**Background**
A supplier of motion-control systems sells amplifiers to builders of machine tools and transfer lines. It needs an AC servo motor with a built-in absolute encoder to drive one machine axis each. The motor bolts to a machine bed or a reducer and often stands in coolant spray, with oil at its shaft. About 12,000 are needed a year.

**Goals**
- 3.5 kW at 2000 rpm: 16.7 N m rated, 50.1 N m peak, 3000 rpm at most.
- Shaft loads of 2058 N sideways and 980 N along the axis. With both acting, the side load at mid-length of the usable shaft end, bearings last 10,000 h at 2000 rpm.
- Position to 18 bits a turn, with turns counted while mains power is off.
- The encoder can be changed without taking the motor off the machine.
- Mid-priced: cost matters, but not at the expense of life.

**Constraints**
- Mount: 176 mm square flange, pilot 114.3 mm and 3 mm high, four M12 screws on a 200 mm circle, put in from behind.
- Plain shaft, 35 mm, ending 79 mm from the flange face, 75 mm usable.
- At most 205 mm behind the flange face and 160 mm above the axis, plugs not counted; elsewhere within the flange's square.
- At most 21 kg, with a safe way to hoist it.
- The 200 V amplifier gives three phases, 16 A continuous and 48 A peak. It also supplies 5 V, a 3.6 V backup battery and an RS-485 pair.
- Receptacles: MS3102A22-22P for power, CM10 ten-pin for the encoder, both facing up.
- IP67 except where the shaft leaves.
- Rated output in 40 °C air, on an aluminium plate of 300 × 300 × 20 mm.
- The maker is a motor works with machining, grinding, winding, presswork, painting and test bays. Its suppliers cast, forge, extrude, mould, sinter, bend sheet, cut gears, plate and assemble electronics.

The designer's answer:

**What the brief comes down to**

The worst side load is 2058 N at the shaft's tip. With bearing centres 102 mm apart and the tip 97 mm ahead of the front one, the front bearing carries 2058 × 199/102 = 4.0 kN and the rear one 1.96 kN. Torque is small for the metal. Length, heat and sealing decide most of the layout.

**Torque within 205 mm**

1. *Eight poles, twelve teeth, one coil per tooth.* The coil ends stand only 11.5 mm off the stack. A distributed winding needs some 25 mm at each end, which would make the motor some 10 to 20 mm longer.

2. *Stack 166 mm outside, 108 in the bore, 76 long.* It has 152 sheets of 0.5 mm M400-50A. Peak torque asks for a gap shear of 50.1/(2π × 0.0535² × 0.076) = 37 kPa, and rated torque for 12 kPa.

3. *Whole-ring sheets, needle-wound.* Separate or linked teeth could hold more copper, but they put joints into the bore's roundness and the yoke. A whole ring costs a 3 mm lane for the needle, so copper fills 48 % of the room beside it. Each coil has 82 turns of 0.95 mm wire. The four coils of a phase are in parallel: 4 A in 0.71 mm² is 5.6 A/mm² at rated load.

4. *Surface magnets in two rows, 7.5° apart.* Eight poles and twelve teeth cog 24 times a turn, every 15°. Half of that between the rows cancels the main ripple. At 3000 rpm a 41 g magnet pulls outward with 0.041 × 0.0505 × 314² = 204 N, so glass tape backs up the bond. The running gap over the tape is 0.67 mm.

5. *Bus rings for 24 coil tails.* Four copper hoops in a moulded ring replace hand-tied joints. Neighbouring hoops are 2.2 mm apart, with a rib between.

**A housing that grips, cools and seals**

6. *Extruded frame between two cast brackets.* A die-cast pot would need a core drafted by 2.5°. Over 96 mm that is 4.2 mm a side to bore away, about as much as the finished wall of 4.3 mm. An extrusion has no draft.

7. *Aluminium, not iron.* The three housing pieces weigh about 3.2 kg. In iron they would add 5 kg and take the motor past 21 kg.

8. *Stator shrunk in by 0.25 mm.* At 100 °C, 0.25 − 166 × 80 × 12·10⁻⁶ = 0.09 mm is left. That puts about 38 MPa into the 4.3 mm wall and 2 MPa on the stack, which holds about 1,000 N m. No keys are needed. The fit stretches the frame's end registers, so these are finished afterwards.

9. *Recessed corners.* The M12 mounting screws have 12.7 mm of clear radius behind the flange. Four M8 tie bolts at each end sit beside the recesses. The tip load puts about 200 N m on the front joint, or 2 × 200/(4 × 0.092) = 1.1 kN on the worst bolt. Two M8 eye-bolt holes for hoisting go into the top of the frame, since an eye bolt in a recess's side wall would be pulled across its axis. They lie 67 mm behind the flange face, where the centre of gravity is, and 50 mm to each side of the axis. There the wall is 21 mm thick; straight above the axis it has only 4.6 mm. A 20 mm collar overhangs the land's outer edge by 2 mm, but the slings pull inward, where it bears fully.

10. *O-rings round spigots.* A 1.5 mm cord has 1.15 to 1.2 mm of height and is squeezed by 20 to 23 %. Flat gaskets seal the connector box and both receptacles.

**Shaft loads and oil**

11. *6308 in front, fixed both ways; 6206 behind, free to slide.* With the side load at mid-length, the front bearing carries 3.26 kN. With outward thrust and the washer's push, P = 0.56 × 3.26 + 1.8 × (0.98 + 0.12) = 3.8 kN, and (42.3/3.8)³ gives about 11,000 h. A 6208 would give about 5,000 h. Aluminium and steel grow apart by about 0.1 mm between the bearings, so the rear one floats under a 120 N wave washer.

12. *Shaft of C45.* With the load at the tip, the nominal bending stress is 37 MPa where the 35 mm end steps up (2058 N × 75 mm), and 34 MPa in the circlip's sharper groove.

13. *Seal in a removable retainer.* The retainer also clamps the front bearing. The seal is FKM, because its lip is expected to run above 100 °C.

**An encoder that comes off**

14. *A unit with its own spindle.* A disc on the motor shaft would be simpler. But 980 N of thrust overcomes the rear washer and moves the shaft through its bearing's end play, and the disc runs only 0.5 mm from its grating. Two preloaded 6800 bearings hold that gap, and the unit lifts off after four screws.

15. *Oldham coupling with sprung dogs.* It takes up offset and end float. Each leaf presses with about 5 N, so there is no backlash. Both hubs are full discs: if the dogs miss the slots, the encoder visibly stands proud.

16. *Optical disc for position, magnet for turns.* The battery keeps the turn counter alive. This is a magnetic sensor on the board, 2.1 mm from the magnet; the optics alone would lose every turn made while mains power is off.

**Leads and plugs**

17. *Power box on top of the rear bracket.* Behind the motor it would compete with the encoder for length. Three phase leads of 3.5 mm² rise through a window and hang in loops, so the receptacle lifts out for soldering. The earth lead has its own screw on a bare boss. A six-way harness links the board to the CM10 receptacle.

**Making, at 12,000 a year**

- Front and rear brackets: A356, gravity die-cast, with 1.2 mm of stock on turned faces.
- Retainer, connector box, encoder base: A380, die-cast with about 0.5 mm of stock.
- Frame: 6063-T6, extruded, sawn and bored.
- Laminations: progressive die, then welded in four rim grooves. Bus rings: stamped, rolled and tinned.
- Insulators, terminal ring, encoder cover: moulded PBT-GF30. Magnet holders: PA6-GF30. Coupling slider: PPSU, which keeps its spring force when hot.
- Slot liners: die-cut film. Phase separators: sawn from an extruded profile.
- Shaft: turned, hardened under the seal, ground. Rotor core: turned. Coupling hubs: sintered.
- Encoder spindle and spacers: turned stainless steel.
- Bought: magnets, wire, bearings, seals, springs, optics, turn counter, receptacles, screws.

**Assembly**

1. Weld the stack; fit insulators and liners; wind; add separators, terminal ring and bus rings; fuse the tails and leads; varnish.
2. Heat the frame to 160 °C and drop the stator against its shoulder. When cold, finish the registers, tap and paint.
3. Shrink the core on the shaft; fit holders, magnets and tape; balance; press on the rear bearing and the hub.
4. Put the rotor through the front bracket. Fit front bearing, circlip and retainer.
5. Guide the housed stator over the rotor and bolt it.
6. Earth the rear bracket, lead the wires through its window, and bolt it on.
7. Fit the box, solder the leads and close the receptacle.
8. Build the encoder separately, screw it on, plug in the harness, close the cover and store the zero.

For service, the encoder comes off from behind. The shaft seal comes out from the front, with the motor off the machine.

**Check against the brief**

- Torque and power: to be tested. Estimates with hot magnets are 17.6 N m at 16 A and 50.7 N m at 48 A, so the peak has a margin of only 1 %; if it falls short, the stack must grow.
- 3000 rpm: to be tested; the amplifier must weaken the field near it, and the buyer is still to be asked whether it can.
- Bearing life: met by calculation, about 11,000 h. With the side load at the very tip it falls to about 8,000 h. Grease life is to be tested.
- Shaft loads: met by calculation. With a notch factor of 4 the circlip groove sees 136 MPa; C45 bears about 200 MPa in rotating bending. The circlip's groove holds some 25 kN, and the ring itself several kN even on the bearing's rounded edge, against 980 N.
- Length: met, 183.6 mm of 205 with the label. Height: met, 141 mm of 160. The rest lies within the 176 mm square.
- Mass: met; rated at 19 kg, with the pieces estimated at 17.4 kg, against 21 kg.
- Hoisting: to be tested. Two eye bolts in the frame's top, one on each side of the centre of gravity, share the 19 kg. With the sling's legs 45° off the vertical, each is pulled with 19 × 9.81/(2 × cos 45°) = 132 N, and an M8 eye bolt may carry several times that. The manual must ask for both, screwed down to their collars.
- Mount, shaft and receptacles: met. Flange 176 mm, pilot 114.3 × 3 mm, four 13.5 mm holes on 200 mm; shaft 35 mm, 79 mm out, 75 mm usable; MS3102A22-22P and CM10, both upward.
- 18 bits: to be tested. Turn count: to be tested, with mains power off. The sensor runs on the battery and faces the magnet across 169.3 − 0.9 − 166.3 = 2.1 mm; magnets of this size are commonly read from 0.5 to 3 mm. Tolerances could close the disc's gap from 0.5 to 0.35 mm.
- Encoder change on the machine: met, but the new encoder's zero must be stored again.
- IP67: to be tested. The frame's wall is only 1.6 mm outside the rear O-ring. The flat gaskets are NBR, which lasts to about 100 °C, no more than the frame reaches; they should become FKM, and so should the O-rings, whose rubber is not yet specified.
- Heat: to be tested. The frame is estimated at about 100 °C and the winding at 113 °C; the shrink fit runs out a little above 140 °C. Metal that hot burns at a touch: the manual must ask for a guard where people can reach the motor, and for a cool frame before the encoder is changed, and the yellow triangle on the frame is printed with the hot-surface sign. The encoder sits on that metal, but its JST GH plugs are rated to 85 °C: they need a hotter type, and the optics' temperature must be worked out.
- Cost: not costed; suppliers' prices are needed before release.

design.py (build123d, millimetres) builds the pieces and their assembly, and ends with product, the parts list, where each made piece names the folder of its shop programs. Its other words: bodies: what moves as one, the first standing still; joins: how the copies of a body hold; joints: a tree, each at 0 in the pose drawn; flexible: thin and springy; cables: drawn only; order: each copy with the way it comes from, and how far; show: about six seconds of the product at work; stands: false if it is held, hung or bolted down; mounted: what a wall, door or bench holds; in_place: wound, tied or threaded where it sits; carries: the load of its use; yearly: how many are made in a year; spec: the ratings, loads, sizes and flows of such a product; drives: what moves each axis; tolerances: datums, sizes and fits that matter, by piece. Part 1 of 3:

FILE: design.py
"""AC servo motor, 3.5 kW at 2000 rpm: 176 flange, 8 poles, 12 teeth, absolute encoder.

Pieces that lie on the motor's axis are drawn with that axis along z, which points from the flange to the encoder; their y is up.
"""
import math
from functools import cache

from build123d import *


# ---- Shop practice
STOCK, POURED_STOCK = 0.5, 1.2  # on the machined faces of pressure and of gravity die castings
CAST_R, POURED_R = 0.8, 1.6  # their inside corners
DRAFT, CORE_DRAFT = 1.2, 2.5  # die castings, outside and inside
LEAD_IN = 0.5
EDGE_BREAK = 0.3  # the brackets' cut edges that a hand meets are chamfered so much
PITCH = {2.5: 0.45, 3: 0.5, 4: 0.7, 5: 0.8, 8: 1.25}
TAP_DRILL = {2.5: 2.05, 3: 2.5, 4: 3.3, 5: 4.2, 8: 6.8}
CLEAR = {2.5: 2.9, 3: 3.4, 4: 4.5, 5: 5.5, 8: 9}
DRILL_POINT = 140
CORD, GLAND_W, GLAND_DEEP = 1.5, 2.1, 1.15  # O-rings lie round a spigot, in a step of the mating face

# ---- Front bracket: the 176 servo flange, pilot 114.3, 4 x M12 on a circle of 200
FLANGE, FLANGE_T, FLANGE_DIAGONAL, FLANGE_CORNER_R = 176, 18, 230, 10
AXIS_HEIGHT = FLANGE / 2
MOUNT_PCD, MOUNT_D = 200, 13.5
PILOT_D, PILOT_H = 114.3, 3
BOLT_PCD, BOLT_ANGLE = 184, 30
NOTCH_W, NOTCH_DEEP, NOTCH_DRAFT = 19, 10, 3
BOLT_SPOT_D, BOLT_SEAT = 14, 11  # spot-faced, so that the heads lie 1 under the flange face
RECESS_D, RECESS_FLOOR = 108, 3.5  # inside the pilot, for the bearing retainer
RIBS, RIB_W, FRONT_RIB_TOP = 8, 4, 16
FRONT_ROOM_D, FRONT_WEB = 156, 7
FRONT_HUB_D, FRONT_HUB_NOSE_D, FRONT_HUB_END = 107, 100, 31.8
SPIGOT_L, SPIGOT_PLAY = 3.5, 0.06
LUG_POCKET_D, LUG_POCKET_FLOOR = 9, 5  # cored where a corner has no bolt

# ---- Bearing retainer: it clamps the front bearing's outer ring, and carries the shaft seal
RETAINER_D, RETAINER_GAP, RETAINER_GLAND = 107.4, 0.2, 1  # the gap under its flange lets the screws' force reach the bearing
RETAINER_PCD, RETAINER_THREAD, RETAINER_NOTCH_W, RETAINER_BOSS_D = 100, 10, 8.4, 15
RETAINER_RIBS, RETAINER_RIB_W, RETAINER_POCKET_RADII, RETAINER_FLOOR = 12, 2.4, (34.5, 51), 0.3
RETAINER_RELIEF_RADII = (34, 41)

# ---- Frame
FRAME, FRAME_L, SHOULDER, FRAME_EDGE_R = 175, 96, 58, 2
TOP_GROOVES, TOP_GROOVE_W = (13, 21, 29, 37), 5
SIDE_GROOVE_AT, SIDE_GROOVE_W, SIDE_GROOVE_DEEP = 36, 10.5, 5
GROOVE_R = 0.4
FRONT_REGISTER_D, REAR_REGISTER_D = 164, 167  # with the stator in
REGISTER_STOCK, FRONT_REGISTER_L = 0.25, 3.2  # the shrink fit stretches both registers, so they keep this stock a side until it is made
BOLT_THREAD = 20
EYE_THREAD, EYE_DEEP = 15.5, 17.5  # M8 eye bolts DIN 580 (shank 13) and JIS B 1168 (shank 15) seat on their collars
EYE_AT, EYE_OUT, EYE_MOUTH_D = 49, 50, 9.4  # in the top's outer lands, on both sides of the centre of gravity

# ---- Rear bracket
REAR_L, REAR_DRAFT, REAR_RECESS_R, REAR_EDGE_R = 30, 1, 12, 0.8
REAR_ROOM_D, REAR_WALL, REAR_HUB_D, REAR_HUB_OUT, REAR_RIB_TOP, REAR_BOSS_TOP = 159, 5, 74, 2.5, 21, 16
WASHER_SEAT_D, COUPLING_ROOM_D, WASHER_SEAT_T = 52, 60, 4
SEAT_H = 1.5  # the raised seat of the encoder
BOX_SEAT = 86.8  # the milled top, from the axis
CHANNEL_W, CHANNEL_DEEP = 44, 0.8  # between the box's feet, for its gasket
WINDOW_AT, WINDOW_L, WINDOW_W, WINDOW_R, WINDOW_DEEP = 13, 16, 28, 5, 11  # the leads' way up
BOSS_D = 10
EARTH_AT, EARTH_FACE, EARTH_SPOT_D, EARTH_THREAD = (-5, 44), 18.5, 12, 7  # spot-faced and left bare

# ---- Stator
TEETH, FIRST_TOOTH = 12, 15
STATOR_D, STATOR_BORE = 166, 108
STATOR_GRIP = 0.25  # shrink fit: 0.09 is left with the frame at 100 C, which holds 1000 N m; it lasts to 140 C
SHEET_T, SHEETS = 0.5, 152
STACK_L, STACK_Z = SHEET_T * SHEETS, 34  # stacked to height, +0.1 / -0.5 at the welded rim, so that the rear spigot stays clear: sheets are left out or added to suit
TOOTH_W, SHOE_AT, YOKE_AT, TIP_AT, SLOT_OPENING = 15, 57, 73, 55.3, 3.4
WELD_GROOVES, WELD_GROOVE_R = 4, 1.5
FILM_T, FILM_BEND_R, FILM_PLAY = 0.25, 0.3, 0.02
LINER_L = STACK_L + 2 * 3  # the slot liners stand out 3 at both ends of the stack: the creepage from wire to steel
CAP_T, CAP_R, CAP_CORING = 4.5, 1.5, (12, 10, 2.2)
WALL_T, WALL_H, WALL_DRAFT, INNER_WALL_AT, INNER_WALL_W = 2.3, 12, 0.7, 54.5, 22.6
PEGS, FOOT_PEG_D, FOOT_PEG_AT, PEG_D, PEG_H, PEG_PLAY = 3, 2.9, 76.2, 1.6, 3, 0.1
PEG_AT, FOOT_PEG_TRAVEL = YOKE_AT + WALL_T / 2, 1
# The coils are needle-wound. Their copper fills 48 % of the room beside the needle's lane, and 36 % of the slot.
COIL_FROM, COIL_TO, COIL_ENDS, WIRE_D, TURNS, NEEDLE_LANE = 57.4, 72.5, (5.5, 7), 0.95, 82, 3
SEPARATOR_T, SEPARATOR_FROM, SEPARATOR_TO, SEPARATOR_FEET, SEPARATOR_L = 0.5, 57, 74.5, 8, 90
RING_RADII, RING_RIM, RING_FLOOR, RING_RIB_H, RING_ROOT_R, RING_STOP = (55.5, 77), 69.8, 1.6, 4, 0.9, 1.5
BUS_T, BUS_H, BUS_END, BUS_CORNER_R = 1, 3, 4, 0.4  # BUS_END: degrees past the first and the last fork
BUS_RADII = {"N": 57.8, "U": 61, "V": 64.2, "W": 67.4}
LEAD_ANGLES = {"U": 56, "V": 64, "W": 120}
FORK_TOP, TAIL_FORK, LEAD_FORK = 8, (4, 1, 5.5), (6, 2.4, 4.5)  # width, slit, and the height of the slit's floor
TAIL_TURN, TAIL_AT, TAIL_NOTCH_W, TAIL_NOTCH_FROM, TAIL_SLIT = 4, 71.8, 2.4, 71, (1, 3)

# ---- Rotor
SHAFT_D, SHAFT_OUT, SHAFT_USABLE = 35, 79, 75  # the servo shaft end 35 +0.010 / 0
FRONT_BEARING, FRONT_BEARING_Z, BEARING_LIP_D = (40, 90, 23), 6.5, 81  # 6308
REAR_BEARING, REAR_BEARING_Z = (30, 62, 16), 112  # 6206
FRONT_GRIP, JOURNAL_GRIP, SHOULDER_R = 0.015, 0.01, 0.8  # the front journal lies within m5, the others within k6
TRACK_D, TRACK_LEAD = 39.86, 30  # the seal's track lies within h11, and the bearing passes over it freely
COLLAR_D, CORE_SEAT_D, CORE_GRIP, NECK_D = 50, 42, 0.06, 37
CORE_D, CORE_OUT, CORE_RECESS_D, CORE_RECESS = 96, 0.1, 78, 3
POLES, MAGNET_SPAN, MAGNET_T, MAGNET_EDGE, SKEW, BOND = 8, 43, 5, 1.7, 7.5, 0.03
HOLDER_T, HOLDER_BORE, HOLDER_FINGER, HOLDER_PEG, HOLDER_PEG_AT = 1.2, 79, (1.5, 1.5, 8), (3, 3), 43.5
HOLDER_HOLE, WRAP_T = (3.2, 4), 0.3
SEAL, SEAL_SUNK, SEAL_LIP_D, SEAL_LIP_T = (40, 62, 6), 1, 57, 1.5
SHAFT_CLIP_T, SHAFT_CLIP_GROOVE, SHAFT_CLIP_SLOT = 1.75, 37.5, 1.85  # DIN 471 40 x 1.75
# wave springs: outside, inside, thickness, working height, and how far they are drawn into what they press on
WAVE, SPINDLE_WAVE, WAVE_GAP = (62, 52.3, 0.7, 2.8, 0.15), (18.6, 15.3, 0.25, 1, 0.1), 6

# ---- Oldham coupling
STUB_D, HUB_GRIP = 10, 0.015
HUB_T, HUB_COLLAR_D, HUB_COLLAR_H, HUB_MOUTH_D = 5, 13.6, 3, 11.6
COUPLING_R, HUB_SLOT, HUB_SLOT_ROOT = 19, 4, 9
SLIDER_T, SLIDER_BORE, SLIDER_FLOAT, SLIDER_TURN = 1.6, 10, 0.7, 45
DOG_FROM, DOG_TO, DOG_H, DOG_LEAD_IN = 11, 18.5, 4, 0.6
LEAF_ROOT, LEAF_T, LEAF_SLIT, LEAF_PRESS = 12.5, 1.3, 1, 0.2  # each leaf presses with about 5 N, so that there is no backlash

# ---- Encoder
OVERALL = 183.5  # flange face to the cover's end
ENCODER, ENCODER_CORNER, BASE_T = 80, 11.5, 7
ENCODER_PCD, BASE_SCREW_ANGLE, COVER_SCREW_ANGLE = 90, 41, 55
REGISTER_D, REGISTER_DEEP, REGISTER_L, REGISTER_WALL = 72, 3, 2.6, 3
BASE_WEB, BASE_HUB_D, BASE_HUB_END, BASE_LIP_D = (0.8, 5), 26, 16.5, 17
SPINDLE_BEARING, SPINDLE_BEARING_AT = (10, 19, 5), 2  # 6800
INNER_SPACER = (12.5, 10.05, 4)  # outside, bore, length: it takes the presses from inner ring to inner ring
OUTER_SPACER = (18.8, 15.4, INNER_SPACER[2] - SPINDLE_WAVE[3])  # with the wave spring, it preloads the pair back to back
SPINDLE_SEAT_D = SPINDLE_BEARING[1] + 0.03  # the outer rings are bonded in under that preload
SPINDLE_SHOULDER, SPINDLE_FLANGE, SPINDLE_NOSE = (12.5, 1.5), (26, 2), (14, 1.3)  # diameter, length
DISC_D, DISC_T, TRACK_R = 52, 1, 21
COUNT_MAGNET, COUNT_SENSOR = (6, 2.5), (3, 3, 0.9)  # the sensor faces the magnet across 2.1
LAMP_D, LAMP_L, LAMP_BOSS_TOP, LAMP_DEEP = 6, 9, 11, 3
POST_D, POST_R, POST_ANGLES, POST_TOP = 6, 31, (30, 150, 270), 23.8
BOARD_D, BOARD_T, BOARD_TOP_EDGE, BOARD_NOTCH_ANGLE, BOARD_NOTCH_R = 69, 1.6, 24, -30, 4
ARRAY_SIZE, GRATING_SIZE = (7, 7, 2.2), (7, 6, 0.6)  # the grating is bonded on a gauge, 0.02 true to the board's underside
HARNESS_SOCKET_AT, LAMP_SOCKET_AT = (-9, -8), (17, -19)
COVER_D, COVER_FLANGE_T, COVER_WALL, COVER_EDGE_R, COVER_DRAFT = 77.5, 6.5, 2.6, 3, 1
COVER_NOTCH_W, COVER_PAD_W, COVER_PAD_R, COVER_ROOT_R = 8.8, 25, 4, 1
COVER_RIB_AT, COVER_RIB_W, COVER_RIB_FOOT, COVER_PAD_T = 9.5, 6, 27.5, 5.6
COVER_CORING, COVER_CORING_AT, COVER_CORING_DEEP = 3, 30.5, 9
FLANGE_CORING, FLANGE_CORING_AT, PAD_CORING = (6.6, 2.6), (37.2, 19), (10, 2)
# CM10 ten-pin receptacle
SIGNAL_AT, SIGNAL_FLANGE, SIGNAL_FLANGE_T, SIGNAL_HOLES, SIGNAL_D, SIGNAL_H = 18.5, 23.5, 1.8, 18, 15.6, 9.2
SIGNAL_BARREL_D, SIGNAL_BARREL_L, SIGNAL_CUT_OUT, INSERT_D, INSERT_L = 12, 7, 12.4, 3.5, 4

# ---- Connector box
BOX_AT, BOX, BOX_H, BOX_EDGE_R = 120, 43.5, 31.7, 2
FOOT_FROM, FOOT_TO, FOOT_SPAN, FOOT_T, FOOT_BLEND_R = -5, 23.4, 83, 7.2, 2.5
FOOT_SCREWS, FOOT_SCREW_SPAN, SPOT_D, SPOT_DEEP = (0, 19), 73, 12, 0.3
BOX_ROOM_D, BOX_FLOOR_T, BOX_GASKET_T, BOX_GASKET_GAP, BOX_GASKET = 35, 3, 3, 1.6, (25, 42.5, 2)
BOX_GASKET_HOLE = (WINDOW_L - 2, WINDOW_W - 2, WINDOW_R - 1)  # its lip keeps the leads off the window's edge
BOX_CORING_D, BOX_CORING_PITCH, BOX_CORING_TOP, BOX_PILOT_D, BOX_PILOT_DEEP = 5.2, 33.2, 19.7, 2.6, 7
# MS3102A22-22P receptacle, shell size 22, thread 1 3/8-18 UNEF
POWER_FLANGE, POWER_FLANGE_T, POWER_HOLES, POWER_D, POWER_H, POWER_PITCH = 41.3, 2.5, 31.75, 34.9, 21.7, 1.41
POWER_PINS, POWER_PIN_D, POWER_PIN_TIP = 9.8, 3.6, 18.6
POWER_BARREL_D, POWER_BARREL_L, POWER_CUP_END, POWER_INSERT_FACE = 30, 8, 14, 4.5
FLANGE_GASKET_T, FLANGE_GASKET_GAP, CONTACT_GRIP = 0.8, 0.65, 0.04

# ---- Labels, drawn without their print
LABEL_T, LABEL_R = 0.1, 1
WARNING_SIDE, WARNING_AT = 16, (63, -5.5)
PLATE_SIZE, PLATE_AT = (27, 25), (69, -1)
TAG_SIZE = (22, 17)

# ---- Stations along the axis, from the flange face
REAR_Z = FLANGE_T + FRAME_L
BASE_Z = REAR_Z + REAR_L + SEAT_H
COVER_Z = BASE_Z + BASE_T
COVER_L = OVERALL - COVER_Z
FRONT_BEARING_END = FRONT_BEARING_Z + FRONT_BEARING[2]
SEAL_END = SEAL[2] + SEAL_SUNK - PILOT_H
RETAINER_BACK = RECESS_FLOOR - RETAINER_GAP
CORE_Z, CORE_L = STACK_Z - CORE_OUT, STACK_L + 2 * CORE_OUT
WAVE_Z = REAR_BEARING_Z + REAR_BEARING[2]
STUB_Z = WAVE_Z + 0.5
HUB_L = HUB_T + HUB_COLLAR_H
SPINDLE_Z = BASE_Z + SPINDLE_BEARING_AT  # the front of the spindle's first bearing
SPINDLE_SPAN = 2 * SPINDLE_BEARING[2] + INNER_SPACER[2]
DISC_AT = SPINDLE_SPAN + SPINDLE_SHOULDER[1] + SPINDLE_FLANGE[1]
BOARD_Z = BASE_Z + POST_TOP
RING_Z = STACK_Z + STACK_L + WALL_H
BUS_Z = RING_Z + RING_FLOOR
ROTOR_R = CORE_D / 2 + BOND + MAGNET_T
HALF_PITCH = 180 / TEETH
TOOTH_ANGLES = [FIRST_TOOTH + 2 * HALF_PITCH * k for k in range(TEETH)]
PHASES = "WVU"  # of the teeth in turn: U, V, W turns the shaft anticlockwise, seen from its end


def tan(angle):
    return math.tan(math.radians(angle))


def polar(radius, angle):
    return radius * math.cos(math.radians(angle)), radius * math.sin(math.radians(angle))


def circle_of(diameter, first, count=4):
    return [polar(diameter / 2, first + 360 / count * k) for k in range(count)]


def square_of(side):
    return [(x * side / 2, y * side / 2) for x, y in ((1, 1), (-1, 1), (-1, -1), (1, -1))]


def level(z):
    return Plane.XY.offset(z)


def half_section(*points):
    """A closed outline of (radius, z), to be revolved about z. A third figure rounds that corner."""
    with BuildSketch(Plane.XZ) as section:
        with BuildLine():
            Polyline(*[point[:2] for point in points], close=True)
        make_face()
        for r, z, radius in (point for point in points if len(point) == 3):
            fillet(section.vertices().sort_by_distance((r, z, 0))[0], radius)
    return section.sketch


def drill_depth(d, thread):
    return thread + 3 * PITCH[d]


def drilled(d, deep):
    """A blind hole, from z = 0 down."""
    with BuildPart() as hole:
        revolve(half_section((0, 0), (d / 2, 0), (d / 2, -deep), (0, -deep - d / 2 / tan(DRILL_POINT / 2))), Axis.Z)
    return hole.part


def tapped(d, thread):
    """A blind tapped hole, from z = 0 down."""
    with BuildPart() as hole:
        add(drilled(TAP_DRILL[d], drill_depth(d, thread)))
        Cylinder(d / 2, thread, align=(Align.CENTER, Align.CENTER, Align.MAX))
    return hole.part


def facing_down(points, z):
    return [Location((x, y, z), (180, 0, 0)) for x, y in points]


def facing_up(points, z):
    return [Location((x, y, z)) for x, y in points]


BOLTS = circle_of(BOLT_PCD, BOLT_ANGLE)
LUG_POCKETS = circle_of(BOLT_PCD, 90 - BOLT_ANGLE)
MOUNTS = circle_of(MOUNT_PCD, 45)
BASE_SCREWS = circle_of(ENCODER_PCD, BASE_SCREW_ANGLE)
COVER_SCREWS = circle_of(ENCODER_PCD, COVER_SCREW_ANGLE)
POSTS = [polar(POST_R, angle) for angle in POST_ANGLES]
RETAINER_SCREWS = circle_of(RETAINER_PCD, -90, 3)
FOOT_HOLES = [(x, side * FOOT_SCREW_SPAN / 2) for x in FOOT_SCREWS for side in (-1, 1)]
BASE_THREAD, FOOT_THREAD, POWER_THREAD, POST_THREAD = 9, 10.5, 8, 6


# ======================================================================= Housing
def encoder_outline(z):
    near, far = ENCODER / 2 - ENCODER_CORNER, ENCODER / 2
    with BuildSketch(level(z)) as outline:
        Polygon((far, near), (near, far), (-near, far), (-far, near), (-far, -near), (-near, -far), (near, -far), (far, -near), align=None)
        fillet(outline.vertices(), 2)
    return outline.sketch


def ribbed_pockets(inner, outer, ribs, rib_w, z, deep, corner, taper, root):
    """The hollows between radial ribs, from z on; `deep` is signed."""
    with BuildPart() as pockets:
        with BuildSketch(level(z)) as sectors:
            Circle(outer)
            Circle(inner, mode=Mode.SUBTRACT)
            with PolarLocations(outer, ribs, 180 / ribs):
                Rectangle(1.5 * outer, rib_w, mode=Mode.SUBTRACT)
            fillet(sectors.vertices(), corner)
        extrude(amount=deep, taper=taper)
        fillet(pockets.edges().group_by(Axis.Z)[0 if deep < 0 else -1], root)
    return pockets.part


@cache
def front_casting():
    """The front bracket as it leaves the gravity die, which parts at its rear face."""
    stock = POURED_STOCK
    parting, front, top, end = FLANGE_T + stock, -PILOT_H - stock, FLANGE_T + SPIGOT_L + stock, FRONT_HUB_END + stock
    pilot, spigot, room, hub, nose = PILOT_D / 2 + stock, FRONT_REGISTER_D / 2 + stock, FRONT_ROOM_D / 2, FRONT_HUB_D / 2, FRONT_HUB_NOSE_D / 2
    with BuildPart() as casting:
        with BuildSketch(level(parting)) as outline:
            Rectangle(FLANGE, FLANGE)
            Circle(FLANGE_DIAGONAL / 2, mode=Mode.INTERSECT)
            fillet(outline.vertices(), FLANGE_CORNER_R)
        extrude(amount=-(parting + stock), taper=DRAFT)
        revolve(half_section((0, front), (pilot, front), (pilot + 0.15, -stock, POURED_R), (spigot + 3, -stock), (spigot + 3, parting),
                             (spigot + 0.2, parting, POURED_R), (spigot, top), (hub, top), (hub, end), (0, end)), Axis.Z)
        # the room for the coil ends, round the bearing hub, and the pockets between its ribs
        lean = (top - FRONT_RIB_TOP) * tan(CORE_DRAFT)
        revolve(half_section((hub, FRONT_RIB_TOP, POURED_R), (room - lean, FRONT_RIB_TOP, POURED_R), (room, top), (room, end), (nose, end)), Axis.Z, mode=Mode.SUBTRACT)
        add(ribbed_pockets(RECESS_D / 2 + RIB_W, room - lean - POURED_R - 0.2, RIBS, RIB_W, FRONT_RIB_TOP, FRONT_WEB - FRONT_RIB_TOP, 4, 3, POURED_R), mode=Mode.SUBTRACT)
        # the cored recess and bearing bore
        recess, seat, lip = (d / 2 - stock for d in (RECESS_D, FRONT_BEARING[1], BEARING_LIP_D))
        revolve(half_section((0, front), (recess, front), (recess - 0.3, RECESS_FLOOR - stock, POURED_R), (seat, RECESS_FLOOR - stock),
                             (seat - 0.6, FRONT_BEARING_END - stock, POURED_R), (lip, FRONT_BEARING_END - stock), (lip - 0.2, end), (0, end)), Axis.Z, mode=Mode.SUBTRACT)
        # notches for the bolt heads, open to the edge
        with BuildSketch(level(-stock)):
            with PolarLocations(0, 4):
                with Locations((BOLTS[0][0] + NOTCH_W / 2, BOLTS[0][1])):
                    SlotCenterToCenter(NOTCH_W, NOTCH_W)
        extrude(amount=NOTCH_DEEP + stock, taper=NOTCH_DRAFT, mode=Mode.SUBTRACT)
        with BuildSketch(level(parting)):
            with Locations(LUG_POCKETS):
                Circle(LUG_POCKET_D / 2)
        extrude(amount=LUG_POCKET_FLOOR - parting, taper=3, mode=Mode.SUBTRACT)
        with BuildSketch(level(-stock)):
            with Locations(MOUNTS):
                Circle(MOUNT_D / 2 - stock)
        extrude(amount=parting + stock, taper=2.2, mode=Mode.SUBTRACT)
    return casting.part


def front_bore():
    """(radius, z) from the pilot inward: the retainer's recess, its O-ring's step, the bearing seat H7 and the lip that the bearing is clamped to."""
    recess, seat, lip, step = RECESS_D / 2, FRONT_BEARING[1] / 2, BEARING_LIP_D / 2, RECESS_FLOOR + RETAINER_GLAND
    return [(recess + LEAD_IN, -PILOT_H), (recess, LEAD_IN - PILOT_H), (recess, RECESS_FLOOR), (seat + GLAND_W, RECESS_FLOOR), (seat + GLAND_W, step), (seat + 0.3, step),
            (seat, step + 0.3), (seat, FRONT_BEARING_END), (lip, FRONT_BEARING_END), (lip, FRONT_HUB_END)]


def make_front_bracket():  # the edge breaks round both faces and the mounting holes are cut, but not drawn
    out, pilot, spigot = FLANGE_DIAGONAL, PILOT_D / 2, (FRONT_REGISTER_D - SPIGOT_PLAY) / 2
    top = FLANGE_T + SPIGOT_L
    with BuildPart() as bracket:
        add(front_casting())
        # turned from the front: flange face and pilot
        revolve(half_section((0, -PILOT_H), (pilot - LEAD_IN, -PILOT_H), (pilot, LEAD_IN - PILOT_H), (pilot, 0), (out, 0), (out, -9), (0, -9)), Axis.Z, mode=Mode.SUBTRACT)
        # turned from the rear: joint face, spigot and the hub's end
        revolve(half_section((out, FLANGE_T), (spigot, FLANGE_T), (spigot, top - LEAD_IN), (spigot - LEAD_IN, top), (FRONT_HUB_D / 2 + 5, top),
                             (FRONT_HUB_D / 2 + 5, FRONT_HUB_END), (0, FRONT_HUB_END), (0, 40), (out, 40)), Axis.Z, mode=Mode.SUBTRACT)
        revolve(half_section((0, -PILOT_H), *front_bore(), (0, FRONT_HUB_END)), Axis.Z, mode=Mode.SUBTRACT)
        with Locations(facing_down(RETAINER_SCREWS, RECESS_FLOOR)):
            add(tapped(4, RETAINER_THREAD), mode=Mode.SUBTRACT)
        with Locations(facing_up(MOUNTS, FLANGE_T)):
            Hole(MOUNT_D / 2)
        with Locations(facing_down(BOLTS, 0)):
            CounterBoreHole(CLEAR[8] / 2, BOLT_SPOT_D / 2, BOLT_SEAT)
    return bracket.part


@cache
def retainer_casting():
    """The bearing retainer as cast; the die parts at the back of its flange."""
    parting, front, end, lip_end = RETAINER_BACK + STOCK, -PILOT_H, FRONT_BEARING_Z + STOCK, SEAL_END + SEAL_LIP_T
    rim, spigot, seal, lip = RETAINER_D / 2, FRONT_BEARING[1] / 2 + STOCK, SEAL[1] / 2 - STOCK, SEAL_LIP_D / 2
    inner, outer = RETAINER_RELIEF_RADII
    with BuildPart() as casting:
        revolve(half_section((seal + 0.2, front), (rim - 0.25, front), (rim, parting), (spigot, parting, CAST_R), (spigot - 0.2, end), (outer + 0.3, end), (outer, parting, CAST_R),
                             (inner, parting, CAST_R), (inner - 0.3, lip_end), (lip + 0.2, lip_end), (lip, SEAL_END - STOCK), (seal - 0.3, SEAL_END - STOCK, CAST_R)), Axis.Z)
        add(ribbed_pockets(*RETAINER_POCKET_RADII, RETAINER_RIBS, RETAINER_RIB_W, front, RETAINER_FLOOR - front, 2, 6, CAST_R), mode=Mode.SUBTRACT)
        with BuildSketch(level(RETAINER_FLOOR)):  # a wall round each screw takes its force in to the spigot
            with Locations(RETAINER_SCREWS):
                Circle(RETAINER_BOSS_D / 2)
            Circle(rim - 1, mode=Mode.INTERSECT)
        extrude(amount=front - RETAINER_FLOOR, taper=6)
        with BuildSketch(level(RETAINER_FLOOR)):  # notches for the screws' heads, open to the rim
            with PolarLocations(RETAINER_PCD / 2 + RETAINER_NOTCH_W / 2, len(RETAINER_SCREWS), -90):
                SlotCenterToCenter(RETAINER_NOTCH_W, RETAINER_NOTCH_W)
        extrude(amount=front - RETAINER_FLOOR, taper=-6, mode=Mode.SUBTRACT)
    return casting.part


def make_bearing_retainer():
    out, spigot, seal, end = RETAINER_D, (FRONT_BEARING[1] - SPIGOT_PLAY) / 2, SEAL[1] / 2, FRONT_BEARING_Z
    with BuildPart() as retainer:
        add(retainer_casting())
        # turned from the rear: the spigot that presses on the bearing; from the front: the seal's bore H8
        revolve(half_section((out, RETAINER_BACK), (spigot, RETAINER_BACK), (spigot, end - 0.3), (spigot - 0.3, end), (0, end), (0, end + 5), (out, end + 5)), Axis.Z, mode=Mode.SUBTRACT)
        revolve(half_section((0, -PILOT_H), (seal + 0.35, -PILOT_H), (seal, 1 - PILOT_H), (seal, SEAL_END), (0, SEAL_END)), Axis.Z, mode=Mode.SUBTRACT)
        with Locations(facing_up(RETAINER_SCREWS, RETAINER_BACK)):
            Hole(CLEAR[4] / 2)
    return retainer.part


def frame_outline():
    """The outside of the extruded section: four lands on a round tube, grooved down to the tube."""
    with BuildSketch() as gaps:
        with GridLocations(FRAME + 2 * SHOULDER, FRAME + 2 * SHOULDER, 2, 2):
            Rectangle(FRAME, FRAME)
        with Locations([(side * x, FRAME / 2) for x in TOP_GROOVES for side in (-1, 1)]):
            Rectangle(TOP_GROOVE_W, FRAME / 4)
        Circle(FRAME / 2 - 0.3, mode=Mode.SUBTRACT)
        with GridLocations(FRAME, 2 * SIDE_GROOVE_AT, 2, 2):
            Rectangle(2 * SIDE_GROOVE_DEEP, SIDE_GROOVE_W)
    with BuildSketch() as outline:
        Rectangle(FRAME, FRAME)
        add(gaps.sketch, mode=Mode.SUBTRACT)
        fillet([v for v in outline.vertices() if min(abs(v.X), abs(v.Y)) > SHOULDER - 1], FRAME_EDGE_R)
        fillet([v for v in outline.vertices() if min(abs(v.X), abs(v.Y)) < SHOULDER - 2 * FRAME_EDGE_R], GROOVE_R)
    return outline.sketch


EYE_HOLES = [Location(Plane((side * EYE_OUT, FRAME / 2, EYE_AT), z_dir=(0, 1, 0))) for side in (-1, 1)]


def eye_hole():
    """M8, countersunk. Its floor is flat and close under the thread, which leaves 1.2 to the stator's seat."""
    mouth, crest, core = EYE_MOUTH_D / 2, 8 / 2, TAP_DRILL[8] / 2
    with BuildPart() as hole:
        revolve(half_section((0, 0), (mouth, 0), (crest, crest - mouth), (crest, -EYE_THREAD), (core, -EYE_THREAD), (core, -EYE_DEEP), (0, -EYE_DEEP)), Axis.Z)
    return hole.part


def make_frame():  # both registers are skimmed to size after the stator is shrunk in
    front, seat, rear = FRONT_REGISTER_D / 2, (STATOR_D - STATOR_GRIP) / 2, REAR_REGISTER_D / 2
    stack, step = STACK_Z - FLANGE_T, STACK_Z + STACK_L - FLANGE_T + 1
    with BuildPart() as frame:
        extrude(frame_outline(), amount=FRAME_L)
        # both registers, the stator's seat with its shoulder, and the O-rings' steps
        revolve(half_section((0, 0), (front + GLAND_W, 0), (front + GLAND_W, GLAND_DEEP), (front + 0.3, GLAND_DEEP), (front, GLAND_DEEP + 0.3), (front, stack),
                             (seat, stack), (seat, step - 1), (rear, step), (rear, FRAME_L - GLAND_DEEP - 0.3), (rear + 0.3, FRAME_L - GLAND_DEEP),
                             (rear + GLAND_W, FRAME_L - GLAND_DEEP), (rear + GLAND_W, FRAME_L), (0, FRAME_L)), Axis.Z, mode=Mode.SUBTRACT)
        with Locations(facing_up(BOLTS, FRAME_L) + facing_down(BOLTS, 0)):
            add(tapped(8, BOLT_THREAD), mode=Mode.SUBTRACT)
        with Locations(EYE_HOLES):  # for eye bolts
            add(eye_hole(), mode=Mode.SUBTRACT)
    return frame.part


def rear_room(mouth, floor):
    """The room for the connections, round the bearing hub."""
    wall, hub, lean = REAR_ROOM_D / 2, REAR_HUB_D / 2, (floor - mouth) * tan(2)
    with BuildPart() as room:
        revolve(half_section((0, mouth), (wall, mouth), (wall - lean, floor, 2.5), (hub, floor, 2.5), (hub - lean, -REAR_HUB_OUT), (0, -REAR_HUB_OUT)), Axis.Z)
    return room.part


@cache
def rear_casting():
    """The rear bracket as it leaves the gravity die, which parts at its joint face."""
    stock = POURED_STOCK
    mouth, nose, floor, top = -SPIGOT_L - stock, -REAR_HUB_OUT, REAR_L - REAR_WALL, REAR_L + SEAT_H + stock
    spigot, room, hub = REAR_REGISTER_D / 2 + stock, REAR_ROOM_D / 2, REAR_HUB_D / 2
    with BuildPart() as casting:
        with BuildSketch(level(-stock)) as outline:
            Rectangle(FRAME, 2 * SHOULDER)
            with Locations((0, stock / 2)):  # the top is milled
                Rectangle(2 * SHOULDER, FRAME + stock)
            fillet([v for v in outline.vertices() if max(abs(v.X), abs(v.Y)) > SHOULDER + 1], FRAME_EDGE_R)
            fillet([v for v in outline.vertices() if max(abs(v.X), abs(v.Y)) < SHOULDER + 1], REAR_RECESS_R)
        extrude(amount=REAR_L + stock, taper=REAR_DRAFT)
        fillet(casting.edges().group_by(Axis.Z)[-1], REAR_EDGE_R)
        extrude(encoder_outline(REAR_L), amount=SEAT_H + stock, taper=3)
        revolve(half_section((0, mouth), (spigot, mouth), (spigot + 0.2, -stock, POURED_R), (spigot + 2, -stock), (spigot + 2, 0), (0, 0)), Axis.Z)
        add(rear_room(mouth, floor), mode=Mode.SUBTRACT)
        with BuildSketch(level(floor + 0.5)):
            with PolarLocations((hub + room) / 2, 4, BASE_SCREW_ANGLE):
                Rectangle(room - hub + 4, RIB_W + 1)
            with Locations((EARTH_AT[0], (hub + EARTH_AT[1]) / 2 - 1)):
                Rectangle(RIB_W + 1, EARTH_AT[1] - hub + 2)
        extrude(amount=REAR_RIB_TOP - floor - 0.5, taper=4)
        with BuildSketch(level(floor + 0.5)):
            with Locations(BASE_SCREWS):
                Circle(BOSS_D / 2)
        extrude(amount=REAR_BOSS_TOP - floor - 0.5, taper=4)
        with BuildSketch(level(floor + 0.5)):
            with Locations(EARTH_AT):
                Circle(BOSS_D / 2 + 0.5)
        extrude(amount=EARTH_FACE - stock - floor - 0.5, taper=4)
        # the cored bores
        seat, throat, register = (d / 2 - stock for d in (REAR_BEARING[1], WASHER_SEAT_D, REGISTER_D))
        ledge, recess = WAVE_Z + WAVE[3] - REAR_Z, REAR_L + SEAT_H - REGISTER_DEEP + stock
        revolve(half_section((0, nose), (seat, nose), (seat - 0.6, ledge - stock, POURED_R), (throat, ledge - stock), (throat - 0.3, ledge + WASHER_SEAT_T),
                             (COUPLING_ROOM_D / 2 - 0.5, ledge + WASHER_SEAT_T, POURED_R), (COUPLING_ROOM_D / 2, recess), (register - 0.2, recess, POURED_R),
                             (register, top), (0, top)), Axis.Z, mode=Mode.SUBTRACT)
        # pockets in the corners that have no bolt
        with BuildSketch(level(-stock)):
            with Locations(LUG_POCKETS):
                Circle(LUG_POCKET_D / 2)
        extrude(amount=floor + stock, taper=2, mode=Mode.SUBTRACT)
    return casting.part


REAR_TOP = Plane((0, BOX_SEAT, BOX_AT - REAR_Z), x_dir=(0, 0, 1), z_dir=(0, 1, 0))  # the box's sole


def make_rear_bracket():  # the edge breaks round the joint face and the box's seat are cut, but not drawn
    out, spigot, seat, register = FLANGE_DIAGONAL, (REAR_REGISTER_D - SPIGOT_PLAY) / 2, REAR_BEARING[1] / 2, REGISTER_D / 2
    top, ledge = REAR_L + SEAT_H, WAVE_Z + WAVE[3] - REAR_Z
    with BuildPart() as bracket:
        add(rear_casting())
        # turned from the front: joint face, spigot and the bearing seat H7
        revolve(half_section((out, 0), (spigot, 0), (spigot, LEAD_IN - SPIGOT_L), (spigot - LEAD_IN, -SPIGOT_L), (seat + LEAD_IN, -SPIGOT_L),
                             (seat + LEAD_IN, -REAR_HUB_OUT), (seat, LEAD_IN - REAR_HUB_OUT), (seat, ledge), (WASHER_SEAT_D / 2, ledge), (WASHER_SEAT_D / 2, top),
                             (0, top), (0, -9), (out, -9)), Axis.Z, mode=Mode.SUBTRACT)
        # turned from the rear: the encoder's seat, register and O-ring step
        revolve(half_section((0, top - REGISTER_DEEP), (register, top - REGISTER_DEEP), (register, top - GLAND_DEEP - 0.3), (register + 0.3, top - GLAND_DEEP),
                             (register + GLAND_W, top - GLAND_DEEP), (register + GLAND_W, top), (out, top), (out, top + 5), (0, top + 5)), Axis.Z, mode=Mode.SUBTRACT)
        with Locations(facing_up(BOLTS, REAR_L)):
            Hole(CLEAR[8] / 2)
        with Locations(facing_up(BASE_SCREWS, top)):
            add(tapped(4, BASE_THREAD), mode=Mode.SUBTRACT)
        with Locations(facing_down([EARTH_AT], EARTH_FACE)):
            Cylinder(EARTH_SPOT_D / 2, 2 * POURED_STOCK, align=(Align.CENTER, Align.CENTER, Align.MIN), mode=Mode.SUBTRACT)
            add(tapped(4, EARTH_THREAD), mode=Mode.SUBTRACT)
        # the box's seat, the gasket's channel, the window for the leads and the box's threads
        with BuildSketch(REAR_TOP):
            Rectangle(FRAME, FRAME)
        extrude(amount=5, mode=Mode.SUBTRACT)
        with BuildSketch(REAR_TOP):
            with Locations((REAR_Z + REAR_L / 2 - BOX_AT, 0)):
                Rectangle(REAR_L + 2, CHANNEL_W)
        extrude(amount=-CHANNEL_DEEP, mode=Mode.SUBTRACT)
        with BuildSketch(REAR_TOP):
            with Locations((REAR_Z + WINDOW_AT - BOX_AT, 0)):
                RectangleRounded(WINDOW_L, WINDOW_W, WINDOW_R)
        extrude(amount=-WINDOW_DEEP, mode=Mode.SUBTRACT)
        with Locations([REAR_TOP.location * Pos(x, y) for x, y in FOOT_HOLES]):
            add(tapped(5, FOOT_THREAD), mode=Mode.SUBTRACT)
    return bracket.part


GASKET_FRONT = REAR_Z + WINDOW_AT - WINDOW_L / 2 - BOX_AT  # the window's front edge, from the connector's axis


def box_relief():
    """The channel under the tower. It is open to the front; its end and the frame keep the gasket."""
    with BuildPart() as relief:
        with BuildSketch(level(-STOCK)):
            with Locations((GASKET_FRONT + WINDOW_L / 2 + BOX_GASKET[0] / 2 + 0.5, 0)):
                Rectangle(2 * BOX, BOX + 0.8, align=(Align.MAX, Align.CENTER))
        extrude(amount=STOCK + BOX_GASKET_GAP, taper=10)
    return relief.part


@cache
def box_casting():
    """The connector box as cast. Its z is up, its x along the motor."""
    top, under = BOX_H + STOCK, BOX_GASKET_GAP
    with BuildPart() as casting:
        with BuildSketch(level(-STOCK)):
            RectangleRounded(BOX, BOX, BOX_EDGE_R)
        extrude(amount=top + STOCK, taper=DRAFT)
        with BuildSketch(level(-STOCK)):
            with Locations([((FOOT_FROM + FOOT_TO) / 2, side * (FOOT_SPAN + BOX - 4) / 4) for side in (-1, 1)]):
                RectangleRounded(FOOT_TO - FOOT_FROM, (FOOT_SPAN - BOX + 4) / 2, 1.5)
        extrude(amount=FOOT_T + STOCK, taper=2)
        # the blend of each foot into the tower
        wall = BOX / 2 - (FOOT_T + STOCK) * tan(DRAFT)
        with BuildSketch(Plane.YZ.offset(FOOT_FROM + 1.5)):
            with Locations((0, FOOT_T + (FOOT_BLEND_R - 1) / 2)):
                Rectangle(2 * (wall + FOOT_BLEND_R) - 1, FOOT_BLEND_R + 1)
            with Locations([(side * (wall + FOOT_BLEND_R - 0.2), FOOT_T + FOOT_BLEND_R) for side in (-1, 1)]):
                Circle(FOOT_BLEND_R, mode=Mode.SUBTRACT)
        extrude(amount=BOX / 2 - BOX_EDGE_R - 0.5 - FOOT_FROM - 1.5)
        # the tower stands on its feet, clear of the frame, with the gasket under it
        add(box_relief(), mode=Mode.SUBTRACT)
        floor = under + BOX_FLOOR_T
        revolve(half_section((0, floor), (BOX_ROOM_D / 2 - (top - floor) * tan(2), floor, CAST_R), (BOX_ROOM_D / 2, top), (0, top)), Axis.Z, mode=Mode.SUBTRACT)
        with BuildSketch(level(floor)) as opening:
            Circle(BOX_ROOM_D / 2 - 2)
            with Locations((GASKET_FRONT, 0)):
                Rectangle(BOX, BOX, align=(Align.MAX, Align.CENTER), mode=Mode.SUBTRACT)
            fillet(opening.vertices().group_by(Axis.X)[0], 3)
        extrude(amount=-BOX_FLOOR_T, taper=5, mode=Mode.SUBTRACT)
        # the corners are cored from both ends
        with BuildSketch(level(under)):
            with Locations(square_of(BOX_CORING_PITCH)):
                Circle(BOX_CORING_D / 2)
        extrude(amount=BOX_CORING_TOP - under, taper=2.2, mode=Mode.SUBTRACT)
        with BuildSketch(level(top)):
            with Locations(square_of(POWER_HOLES)):
                Circle(BOX_PILOT_D / 2)
        extrude(amount=-BOX_PILOT_DEEP, taper=3, mode=Mode.SUBTRACT)
    return casting.part


def make_connector_box():
    with BuildPart() as box:
        add(box_casting())
        split(bisect_by=level(0), keep=Keep.TOP)
        split(bisect_by=level(BOX_H), keep=Keep.BOTTOM)
        with Locations(facing_up(FOOT_HOLES, FOOT_T)):
            CounterBoreHole(CLEAR[5] / 2, SPOT_D / 2, SPOT_DEEP, FOOT_T)
        with Locations(facing_up(square_of(POWER_HOLES), BOX_H)):
            add(tapped(3, POWER_THREAD), mode=Mode.SUBTRACT)
    return box.part


def make_box_gasket():
    with BuildPart() as gasket:
        with BuildSketch():
            RectangleRounded(*BOX_GASKET)
            RectangleRounded(*BOX_GASKET_HOLE, mode=Mode.SUBTRACT)
        extrude(amount=BOX_GASKET_T)
    return gasket.part


# ======================================================================= Stator
def from_tooth(along, across):
    """A point beside a tooth, as seen from the middle line of the slot."""
    return polar(math.hypot(along, across), HALF_PITCH - math.degrees(math.atan2(across, along)))


def slot_outline():
    """One slot, on the x axis and open to the bore: (x, y, corner radius)."""
    side = [(STATOR_BORE / 2 - 3, SLOT_OPENING / 2, 0.5), (TIP_AT, SLOT_OPENING / 2, 0.4), (*from_tooth(SHOE_AT, TOOTH_W / 2), 0.4), (*from_tooth(YOKE_AT, TOOTH_W / 2), 0.3)]
    return [(x, -y, r) for x, y, r in side] + [(YOKE_AT / math.cos(math.radians(HALF_PITCH)), 0, 0.5)] + side[::-1]


def rounded_polygon(corners):
    with BuildSketch() as shape:
        Polygon(*[(x, y) for x, y, _ in corners], align=None)
        for x, y, radius in corners:
            fillet(shape.vertices().sort_by_distance((x, y, 0))[0], radius)
    return shape.sketch


def make_lamination():
    with BuildPart() as sheet:
        with BuildSketch():
            Circle(STATOR_D / 2)
            with PolarLocations(STATOR_D / 2, WELD_GROOVES, FIRST_TOOTH):
                Circle(WELD_GROOVE_R, mode=Mode.SUBTRACT)
            with PolarLocations(FOOT_PEG_AT, PEGS, FIRST_TOOTH):  # radial slots centre the insulators by their pegs, however these have shrunk
                SlotCenterToCenter(FOOT_PEG_TRAVEL, FOOT_PEG_D + PEG_PLAY, mode=Mode.SUBTRACT)
            Circle(STATOR_BORE / 2, mode=Mode.SUBTRACT)
            with PolarLocations(0, TEETH, FIRST_TOOTH + HALF_PITCH):
                add(rounded_polygon(slot_outline()), mode=Mode.SUBTRACT)
        extrude(amount=SHEET_T)
    return sheet.part


SHOE_TIP = from_tooth(TIP_AT, SLOT_OPENING / 2)  # as seen from the tooth
SHOE_SLANT = math.degrees(math.atan2(SHOE_TIP[1] - TOOTH_W / 2, SHOE_AT - SHOE_TIP[0]))


def liner_line():
    """The middle of the film: from one shoe's tip along tooth and yoke to the other's. The slot lies on the x axis."""
    gap = FILM_PLAY + FILM_T / 2
    tip = (SHOE_TIP[0] + polar(gap, 90 - SHOE_SLANT)[0], SHOE_TIP[1] + polar(gap, 90 - SHOE_SLANT)[1])
    side = [from_tooth(*p) for p in (tip, (SHOE_AT + gap * tan(SHOE_SLANT / 2), TOOTH_W / 2 + gap), (YOKE_AT - gap, TOOTH_W / 2 + gap))]
    return [(x, -y) for x, y in side] + [((YOKE_AT - gap) / math.cos(math.radians(HALF_PITCH)), 0)] + side[::-1]


def separator_line():
    """A hat that fills the needle's lane and lies on both coils; its feet stand behind the shoes."""
    half = (NEEDLE_LANE - SEPARATOR_T) / 2
    side = [(SEPARATOR_FROM, SEPARATOR_FEET / 2), (SEPARATOR_FROM, half), (SEPARATOR_TO, half)]
    return [(x, -y) for x, y in side] + side[::-1]


def thin_wall(corners, thick):
    """A section of one thickness, along a line with rounded corners."""
    with BuildSketch() as section:
        with BuildLine():
            FilletPolyline(*corners, radius=FILM_BEND_R + thick / 2)
        trace(line_width=thick)
    return section.sketch


def make_slot_liner():
    with BuildPart() as liner:
        extrude(thin_wall(liner_line(), FILM_T), amount=LINER_L / 2, both=True)
    return liner.part


def make_separator():
    with BuildPart() as separator:
        extrude(thin_wall(separator_line(), SEPARATOR_T), amount=SEPARATOR_L / 2, both=True)
    return separator.part


def tooth_cap():
    """What the wire is wound over at one end of a tooth, with the wall that keeps it from the bore. The tooth lies along x."""
    half = INNER_WALL_W / 2
    wall = [(SHOE_AT, TOOTH_W / 2), (SHOE_AT - (half - TOOTH_W / 2) / tan(SHOE_SLANT), half), (math.sqrt(INNER_WALL_AT ** 2 - half ** 2), half), (INNER_WALL_AT, half / 3)]
    with BuildPart() as cap:
        with BuildSketch(Plane.YZ.offset(SHOE_AT - 1)) as section:
            Trapezoid(TOOTH_W, CAP_T, 89, align=(Align.CENTER, Align.MIN))
            fillet(section.vertices().group_by(Axis.Y)[-1], CAP_R)
        extrude(amount=YOKE_AT - SHOE_AT + 2)
        with BuildSketch():
            Polygon(*wall, *[(x, -y) for x, y in wall[::-1]], align=None)
        extrude(amount=WALL_H, taper=WALL_DRAFT)
        with BuildSketch():
            with Locations(((SHOE_AT + YOKE_AT) / 2, 0)):
                RectangleRounded(*CAP_CORING[:2], 1)
        extrude(amount=CAP_CORING[2], taper=3, mode=Mode.SUBTRACT)
    return cap.part


def make_insulator():
    """The caps of all twelve teeth, on one ring. The first tooth lies along x, the stack's end at z = 0."""
    with BuildPart() as insulator:
        with BuildSketch():
            RegularPolygon(YOKE_AT + WALL_T, TEETH, major_radius=False, rotation=HALF_PITCH)
        extrude(amount=WALL_H, taper=WALL_DRAFT)
        with BuildSketch():
            RegularPolygon(YOKE_AT, TEETH, major_radius=False, rotation=HALF_PITCH)
        extrude(amount=WALL_H, taper=-WALL_DRAFT, mode=Mode.SUBTRACT)
        with PolarLocations(0, TEETH):
            add(tooth_cap())
        with BuildSketch(level(WALL_H)):  # the winder parks each tail in a slit
            for side in (-1, 1):
                with PolarLocations(PEG_AT, TEETH, side * TAIL_TURN):
                    Rectangle(2 * WALL_T, TAIL_SLIT[0] + 0.2)
        extrude(amount=-TAIL_SLIT[1], taper=2, mode=Mode.SUBTRACT)
        with BuildSketch():  # lugs, with pegs that go into the stack
            with PolarLocations(FOOT_PEG_AT, PEGS):
                Circle(FOOT_PEG_D / 2 + 0.6)
        extrude(amount=WALL_T, taper=2)
        with BuildSketch():
            with PolarLocations(FOOT_PEG_AT, PEGS):
                Circle(FOOT_PEG_D / 2)
        extrude(amount=-PEG_H, taper=3)
        with BuildSketch(level(WALL_H)):  # pegs for the terminal ring
            with PolarLocations(PEG_AT, PEGS):
                Circle(PEG_D / 2)
        extrude(amount=PEG_H, taper=2)
    return insulator.part


def coil_width(along):
    return 2 * (along * tan(HALF_PITCH) - NEEDLE_LANE / 2 / math.cos(math.radians(HALF_PITCH)))


def coil_end(along):
    """How far the wire builds up over the insulator's cap."""
    return COIL_ENDS[0] + (COIL_ENDS[1] - COIL_ENDS[0]) * (along - COIL_FROM) / (COIL_TO - COIL_FROM)


def make_coil():
    """The tooth lies along x, the middle of the stack at z = 0."""
    with BuildPart() as coil:
        for along, end in zip((COIL_FROM, COIL_TO), COIL_ENDS):
            with BuildSketch(Plane.YZ.offset(along)):
                RectangleRounded(coil_width(along), STACK_L + 2 * (CAP_T + end), end + CAP_R)
        loft(ruled=True)
        with BuildSketch(Plane.YZ.offset(COIL_FROM)):
            RectangleRounded(TOOTH_W + 2 * (FILM_PLAY + FILM_T), STACK_L + 2 * CAP_T, CAP_R)
        extrude(amount=COIL_TO - COIL_FROM, mode=Mode.SUBTRACT)
    return coil.part


# each coil has a tail to the star ring and one to the ring of its phase: (ring, angle)
TAILS = [(ring, angle + side * TAIL_TURN) for k, angle in enumerate(TOOTH_ANGLES) for ring, side in (("N", -1), (PHASES[k % 3], 1))]


def forks(name):
    """(angle, size) of each fork of a bus ring, in their order along it."""
    tails = [(angle, TAIL_FORK) for ring, angle in TAILS if ring == name]
    if name == "N":
        return tails
    first = LEAD_ANGLES[name] - 2 * HALF_PITCH
    return sorted(((angle - first) % 360 + first, size) for angle, size in [*tails, (LEAD_ANGLES[name], LEAD_FORK)])


def bus_span(name):
    """The angle at which a bus ring starts, and how far it goes round."""
    (first, _), *_, (last, _) = forks(name)
    return first - BUS_END, last - first + 2 * BUS_END


def fork_corners(size):
    """(along the ring, up) over one fork, from root to root."""
    width, slit, floor = size
    side = [(-width / 2, BUS_H), (-width / 2, FORK_TOP), (-slit / 2, FORK_TOP), (-slit / 2, floor)]
    return side + [(-along, up) for along, up in side[::-1]]

def make_terminal_ring():
    inner, top, half = RING_RADII[0], RING_FLOOR + RING_RIB_H, BUS_T / 2 + 0.05
    with BuildPart() as ring:
        revolve(half_section((inner, 0), (RING_RADII[1], 0), (RING_RADII[1], RING_FLOOR), (RING_RIM, RING_FLOOR, RING_ROOT_R), (RING_RIM - 0.05, top),
                             (inner + 0.05, top), (inner, RING_FLOOR)), Axis.Z)
        for name, radius in BUS_RADII.items():  # a groove for each ring, with a stop at both of its ends
            revolve(half_section((radius - half, RING_FLOOR), (radius + half, RING_FLOOR), (radius + half + 0.05, top), (radius - half - 0.05, top)), Axis.Z, mode=Mode.SUBTRACT)
            (start, sweep), beyond = bus_span(name), math.degrees((RING_STOP / 2 + 0.3) / radius)
            with BuildSketch(level(RING_FLOOR)):
                with Locations([Location(polar(radius, angle), angle) for angle in (start - beyond, start + sweep + beyond)]):
                    Rectangle(2 * BUS_T, RING_STOP)
            extrude(amount=BUS_H, taper=1)
        with BuildSketch():  # open notches, into which the tails are bent up; they end clear of the rim's fillet
            with Locations([Location(polar(RING_RADII[1], angle), angle) for _, angle in TAILS]):
                SlotOverall(2 * (RING_RADII[1] - TAIL_NOTCH_FROM), TAIL_NOTCH_W)
        extrude(amount=RING_FLOOR, mode=Mode.SUBTRACT)
        with Locations(facing_up(circle_of(2 * PEG_AT, FIRST_TOOTH, PEGS), RING_FLOOR)):
            Hole(PEG_D / 2 + PEG_PLAY, RING_FLOOR)
    return ring.part


def bus_ring(name):
    """An open hoop of strip on edge. Its forks stand clear above the ribs, where the electrodes squeeze them shut on tail or lead."""
    radius, (start, sweep) = BUS_RADII[name], bus_span(name)
    inner, outer = radius - BUS_T / 2, radius + BUS_T / 2
    with BuildPart() as ring:
        revolve(Rot(0, 0, start) * half_section((inner - 1, 0), (outer + 1, 0), (outer + 1, BUS_H), (inner - 1, BUS_H)), Axis.Z, sweep)
        for angle, size in forks(name):
            with BuildSketch(Plane.YZ.rotated((0, 0, angle)).offset(inner - 0.5)) as fork:
                Polygon(*fork_corners(size)[::-1], align=None)
                fillet([v for v in fork.vertices() if v.Y > BUS_H], BUS_CORNER_R)
            extrude(amount=BUS_T + 1)
        add(Rot(0, 0, start - 1) * tube(2 * outer, 2 * inner, FORK_TOP + 1), mode=Mode.INTERSECT)
    return ring.part


def make_star_ring():
    return bus_ring("N")


def make_phase_ring_u():
    return bus_ring("U")


def make_phase_ring_v():
    return bus_ring("V")


def make_phase_ring_w():
    return bus_ring("W")


# ======================================================================= Rotor
CORE_SEAT = (CORE_Z + CORE_RECESS, CORE_Z + CORE_L - CORE_RECESS)
SHAFT_END = STUB_Z + HUB_L - 0.2
CLIP_GROOVE = (FRONT_BEARING_Z - SHAFT_CLIP_SLOT, FRONT_BEARING_Z)
# from the output end to the coupling: (diameter, where it ends, lead-in)
SHAFT_STEPS = [(SHAFT_D + 0.005, SHAFT_USABLE - SHAFT_OUT, 1), (FRONT_BEARING[0] + FRONT_GRIP, FRONT_BEARING_END, 1.5), (COLLAR_D, CORE_SEAT[0], 0.5),
               (CORE_SEAT_D + CORE_GRIP, CORE_SEAT[1], 1), (NECK_D, REAR_BEARING_Z, 0.5), (REAR_BEARING[0] + JOURNAL_GRIP, STUB_Z, 0.5),
               (STUB_D + JOURNAL_GRIP / 2, SHAFT_END, 0.5)]
HOLDER_PEGS = circle_of(2 * HOLDER_PEG_AT, 0, 2)
MAGNET_ANGLES = [360 / POLES * k + side * SKEW / 2 for side in (1, -1) for k in range(POLES)]  # the front row, then the rear
CENTRE_D, CENTRE_ANGLE = (6, 4), 60  # centre holes, front and rear


def shaft_profile():
    """(radius, z) along the outside; each step's lead-in faces its own end of the shaft."""
    points, start = [], -SHAFT_OUT
    for d, end, lead in SHAFT_STEPS:
        if start < FRONT_BEARING_END + 1:
            points += [(d / 2 - lead, start), (d / 2, start + lead / tan(TRACK_LEAD if end == FRONT_BEARING_END else 45)), (d / 2, end)]
        else:
            points += [(d / 2, start), (d / 2, end - lead), (d / 2 - lead, end)]
        start = end
    return points


def make_shaft():
    front, rear = (d / 2 for d in CENTRE_D)
    profile = shaft_profile()
    roots = [min(a, b) for a, b in zip(profile[2::3], profile[3::3])]
    with BuildPart() as shaft:
        revolve(half_section((0, front / tan(CENTRE_ANGLE / 2) - SHAFT_OUT), (front, -SHAFT_OUT), *[(*p, SHOULDER_R) if p in roots else p for p in profile],
                             (rear, SHAFT_END), (0, SHAFT_END - rear / tan(CENTRE_ANGLE / 2))), Axis.Z)
        with BuildSketch(level(CLIP_GROOVE[0])):
            Circle(COLLAR_D / 2)
            Circle(SHAFT_CLIP_GROOVE / 2, mode=Mode.SUBTRACT)
        extrude(amount=SHAFT_CLIP_SLOT, mode=Mode.SUBTRACT)
        with BuildSketch(level(CLIP_GROOVE[0])):  # the seal's track
            Circle(COLLAR_D / 2)
            Circle(TRACK_D / 2, mode=Mode.SUBTRACT)
        extrude(amount=SHAFT_USABLE - SHAFT_OUT - CLIP_GROOVE[0], mode=Mode.SUBTRACT)
    return shaft.part


def make_rotor_core():
    drum, bore, recess = CORE_D / 2, CORE_SEAT_D / 2, CORE_RECESS_D / 2
    front, rear = CORE_RECESS, CORE_L - CORE_RECESS
    with BuildPart() as core:
        revolve(half_section((recess, 0), (drum - LEAD_IN, 0), (drum, LEAD_IN), (drum, CORE_L - LEAD_IN), (drum - LEAD_IN, CORE_L), (recess, CORE_L), (recess, rear),
                             (bore, rear), (bore, front + 1), (bore + 1, front), (recess, front)), Axis.Z)
        with Locations(facing_up(HOLDER_PEGS, CORE_L) + facing_down(HOLDER_PEGS, 0)):
            add(drilled(*HOLDER_HOLE), mode=Mode.SUBTRACT)
    return core.part


def make_magnet_holder():
    """It lies on the core's end, at z = 0. Its fingers stand half the skew off its pegs, so that the one at the other end, turned over, gives the whole skew."""
    thick, wide, long = HOLDER_FINGER
    inner = CORE_D / 2 + 0.05
    with BuildPart() as holder:
        with BuildSketch():
            Circle(inner + thick + 0.1)
            Circle(HOLDER_BORE / 2, mode=Mode.SUBTRACT)
        extrude(amount=-HOLDER_T)
        with BuildSketch():
            with PolarLocations(inner + thick / 2, POLES, 180 / POLES + SKEW / 2):
                Rectangle(thick, wide)
        extrude(amount=long, taper=0.6)
        with BuildSketch():
            with Locations(HOLDER_PEGS):
                Circle(HOLDER_PEG[0] / 2)
        extrude(amount=HOLDER_PEG[1], taper=3)
    return holder.part


def make_magnet():
    inner, half = CORE_D / 2 + BOND, MAGNET_SPAN / 2
    with BuildPart() as magnet:
        with BuildSketch():
            with BuildLine():
                ThreePointArc(polar(inner, -half), (inner, 0), polar(inner, half))
                Line(polar(inner, half), polar(inner + MAGNET_EDGE, half))
                ThreePointArc(polar(inner + MAGNET_EDGE, half), (ROTOR_R, 0), polar(inner + MAGNET_EDGE, -half))
                Line(polar(inner + MAGNET_EDGE, -half), polar(inner, -half))
            make_face()
        extrude(amount=STACK_L / 2)
    return magnet.part


def tube(outside, bore, length):
    with BuildPart() as ring:
        with BuildSketch():
            Circle(outside / 2)
            Circle(bore / 2, mode=Mode.SUBTRACT)
        extrude(amount=length)
    return ring.part


def make_magnet_wrap():
    return tube(2 * (ROTOR_R + WRAP_T), 2 * ROTOR_R, STACK_L)


def hub_outline():
    """A full disc: dogs that miss its two slots land on its face, and the encoder stands proud until the shaft is turned."""
    with BuildSketch() as outline:
        Circle(COUPLING_R)
        with PolarLocations(HUB_SLOT_ROOT + COUPLING_R / 2, 2):
            SlotOverall(COUPLING_R, HUB_SLOT, mode=Mode.SUBTRACT)
        fillet([v for v in outline.vertices() if abs(v.X) > COUPLING_R - 1], 0.3)
    return outline.sketch
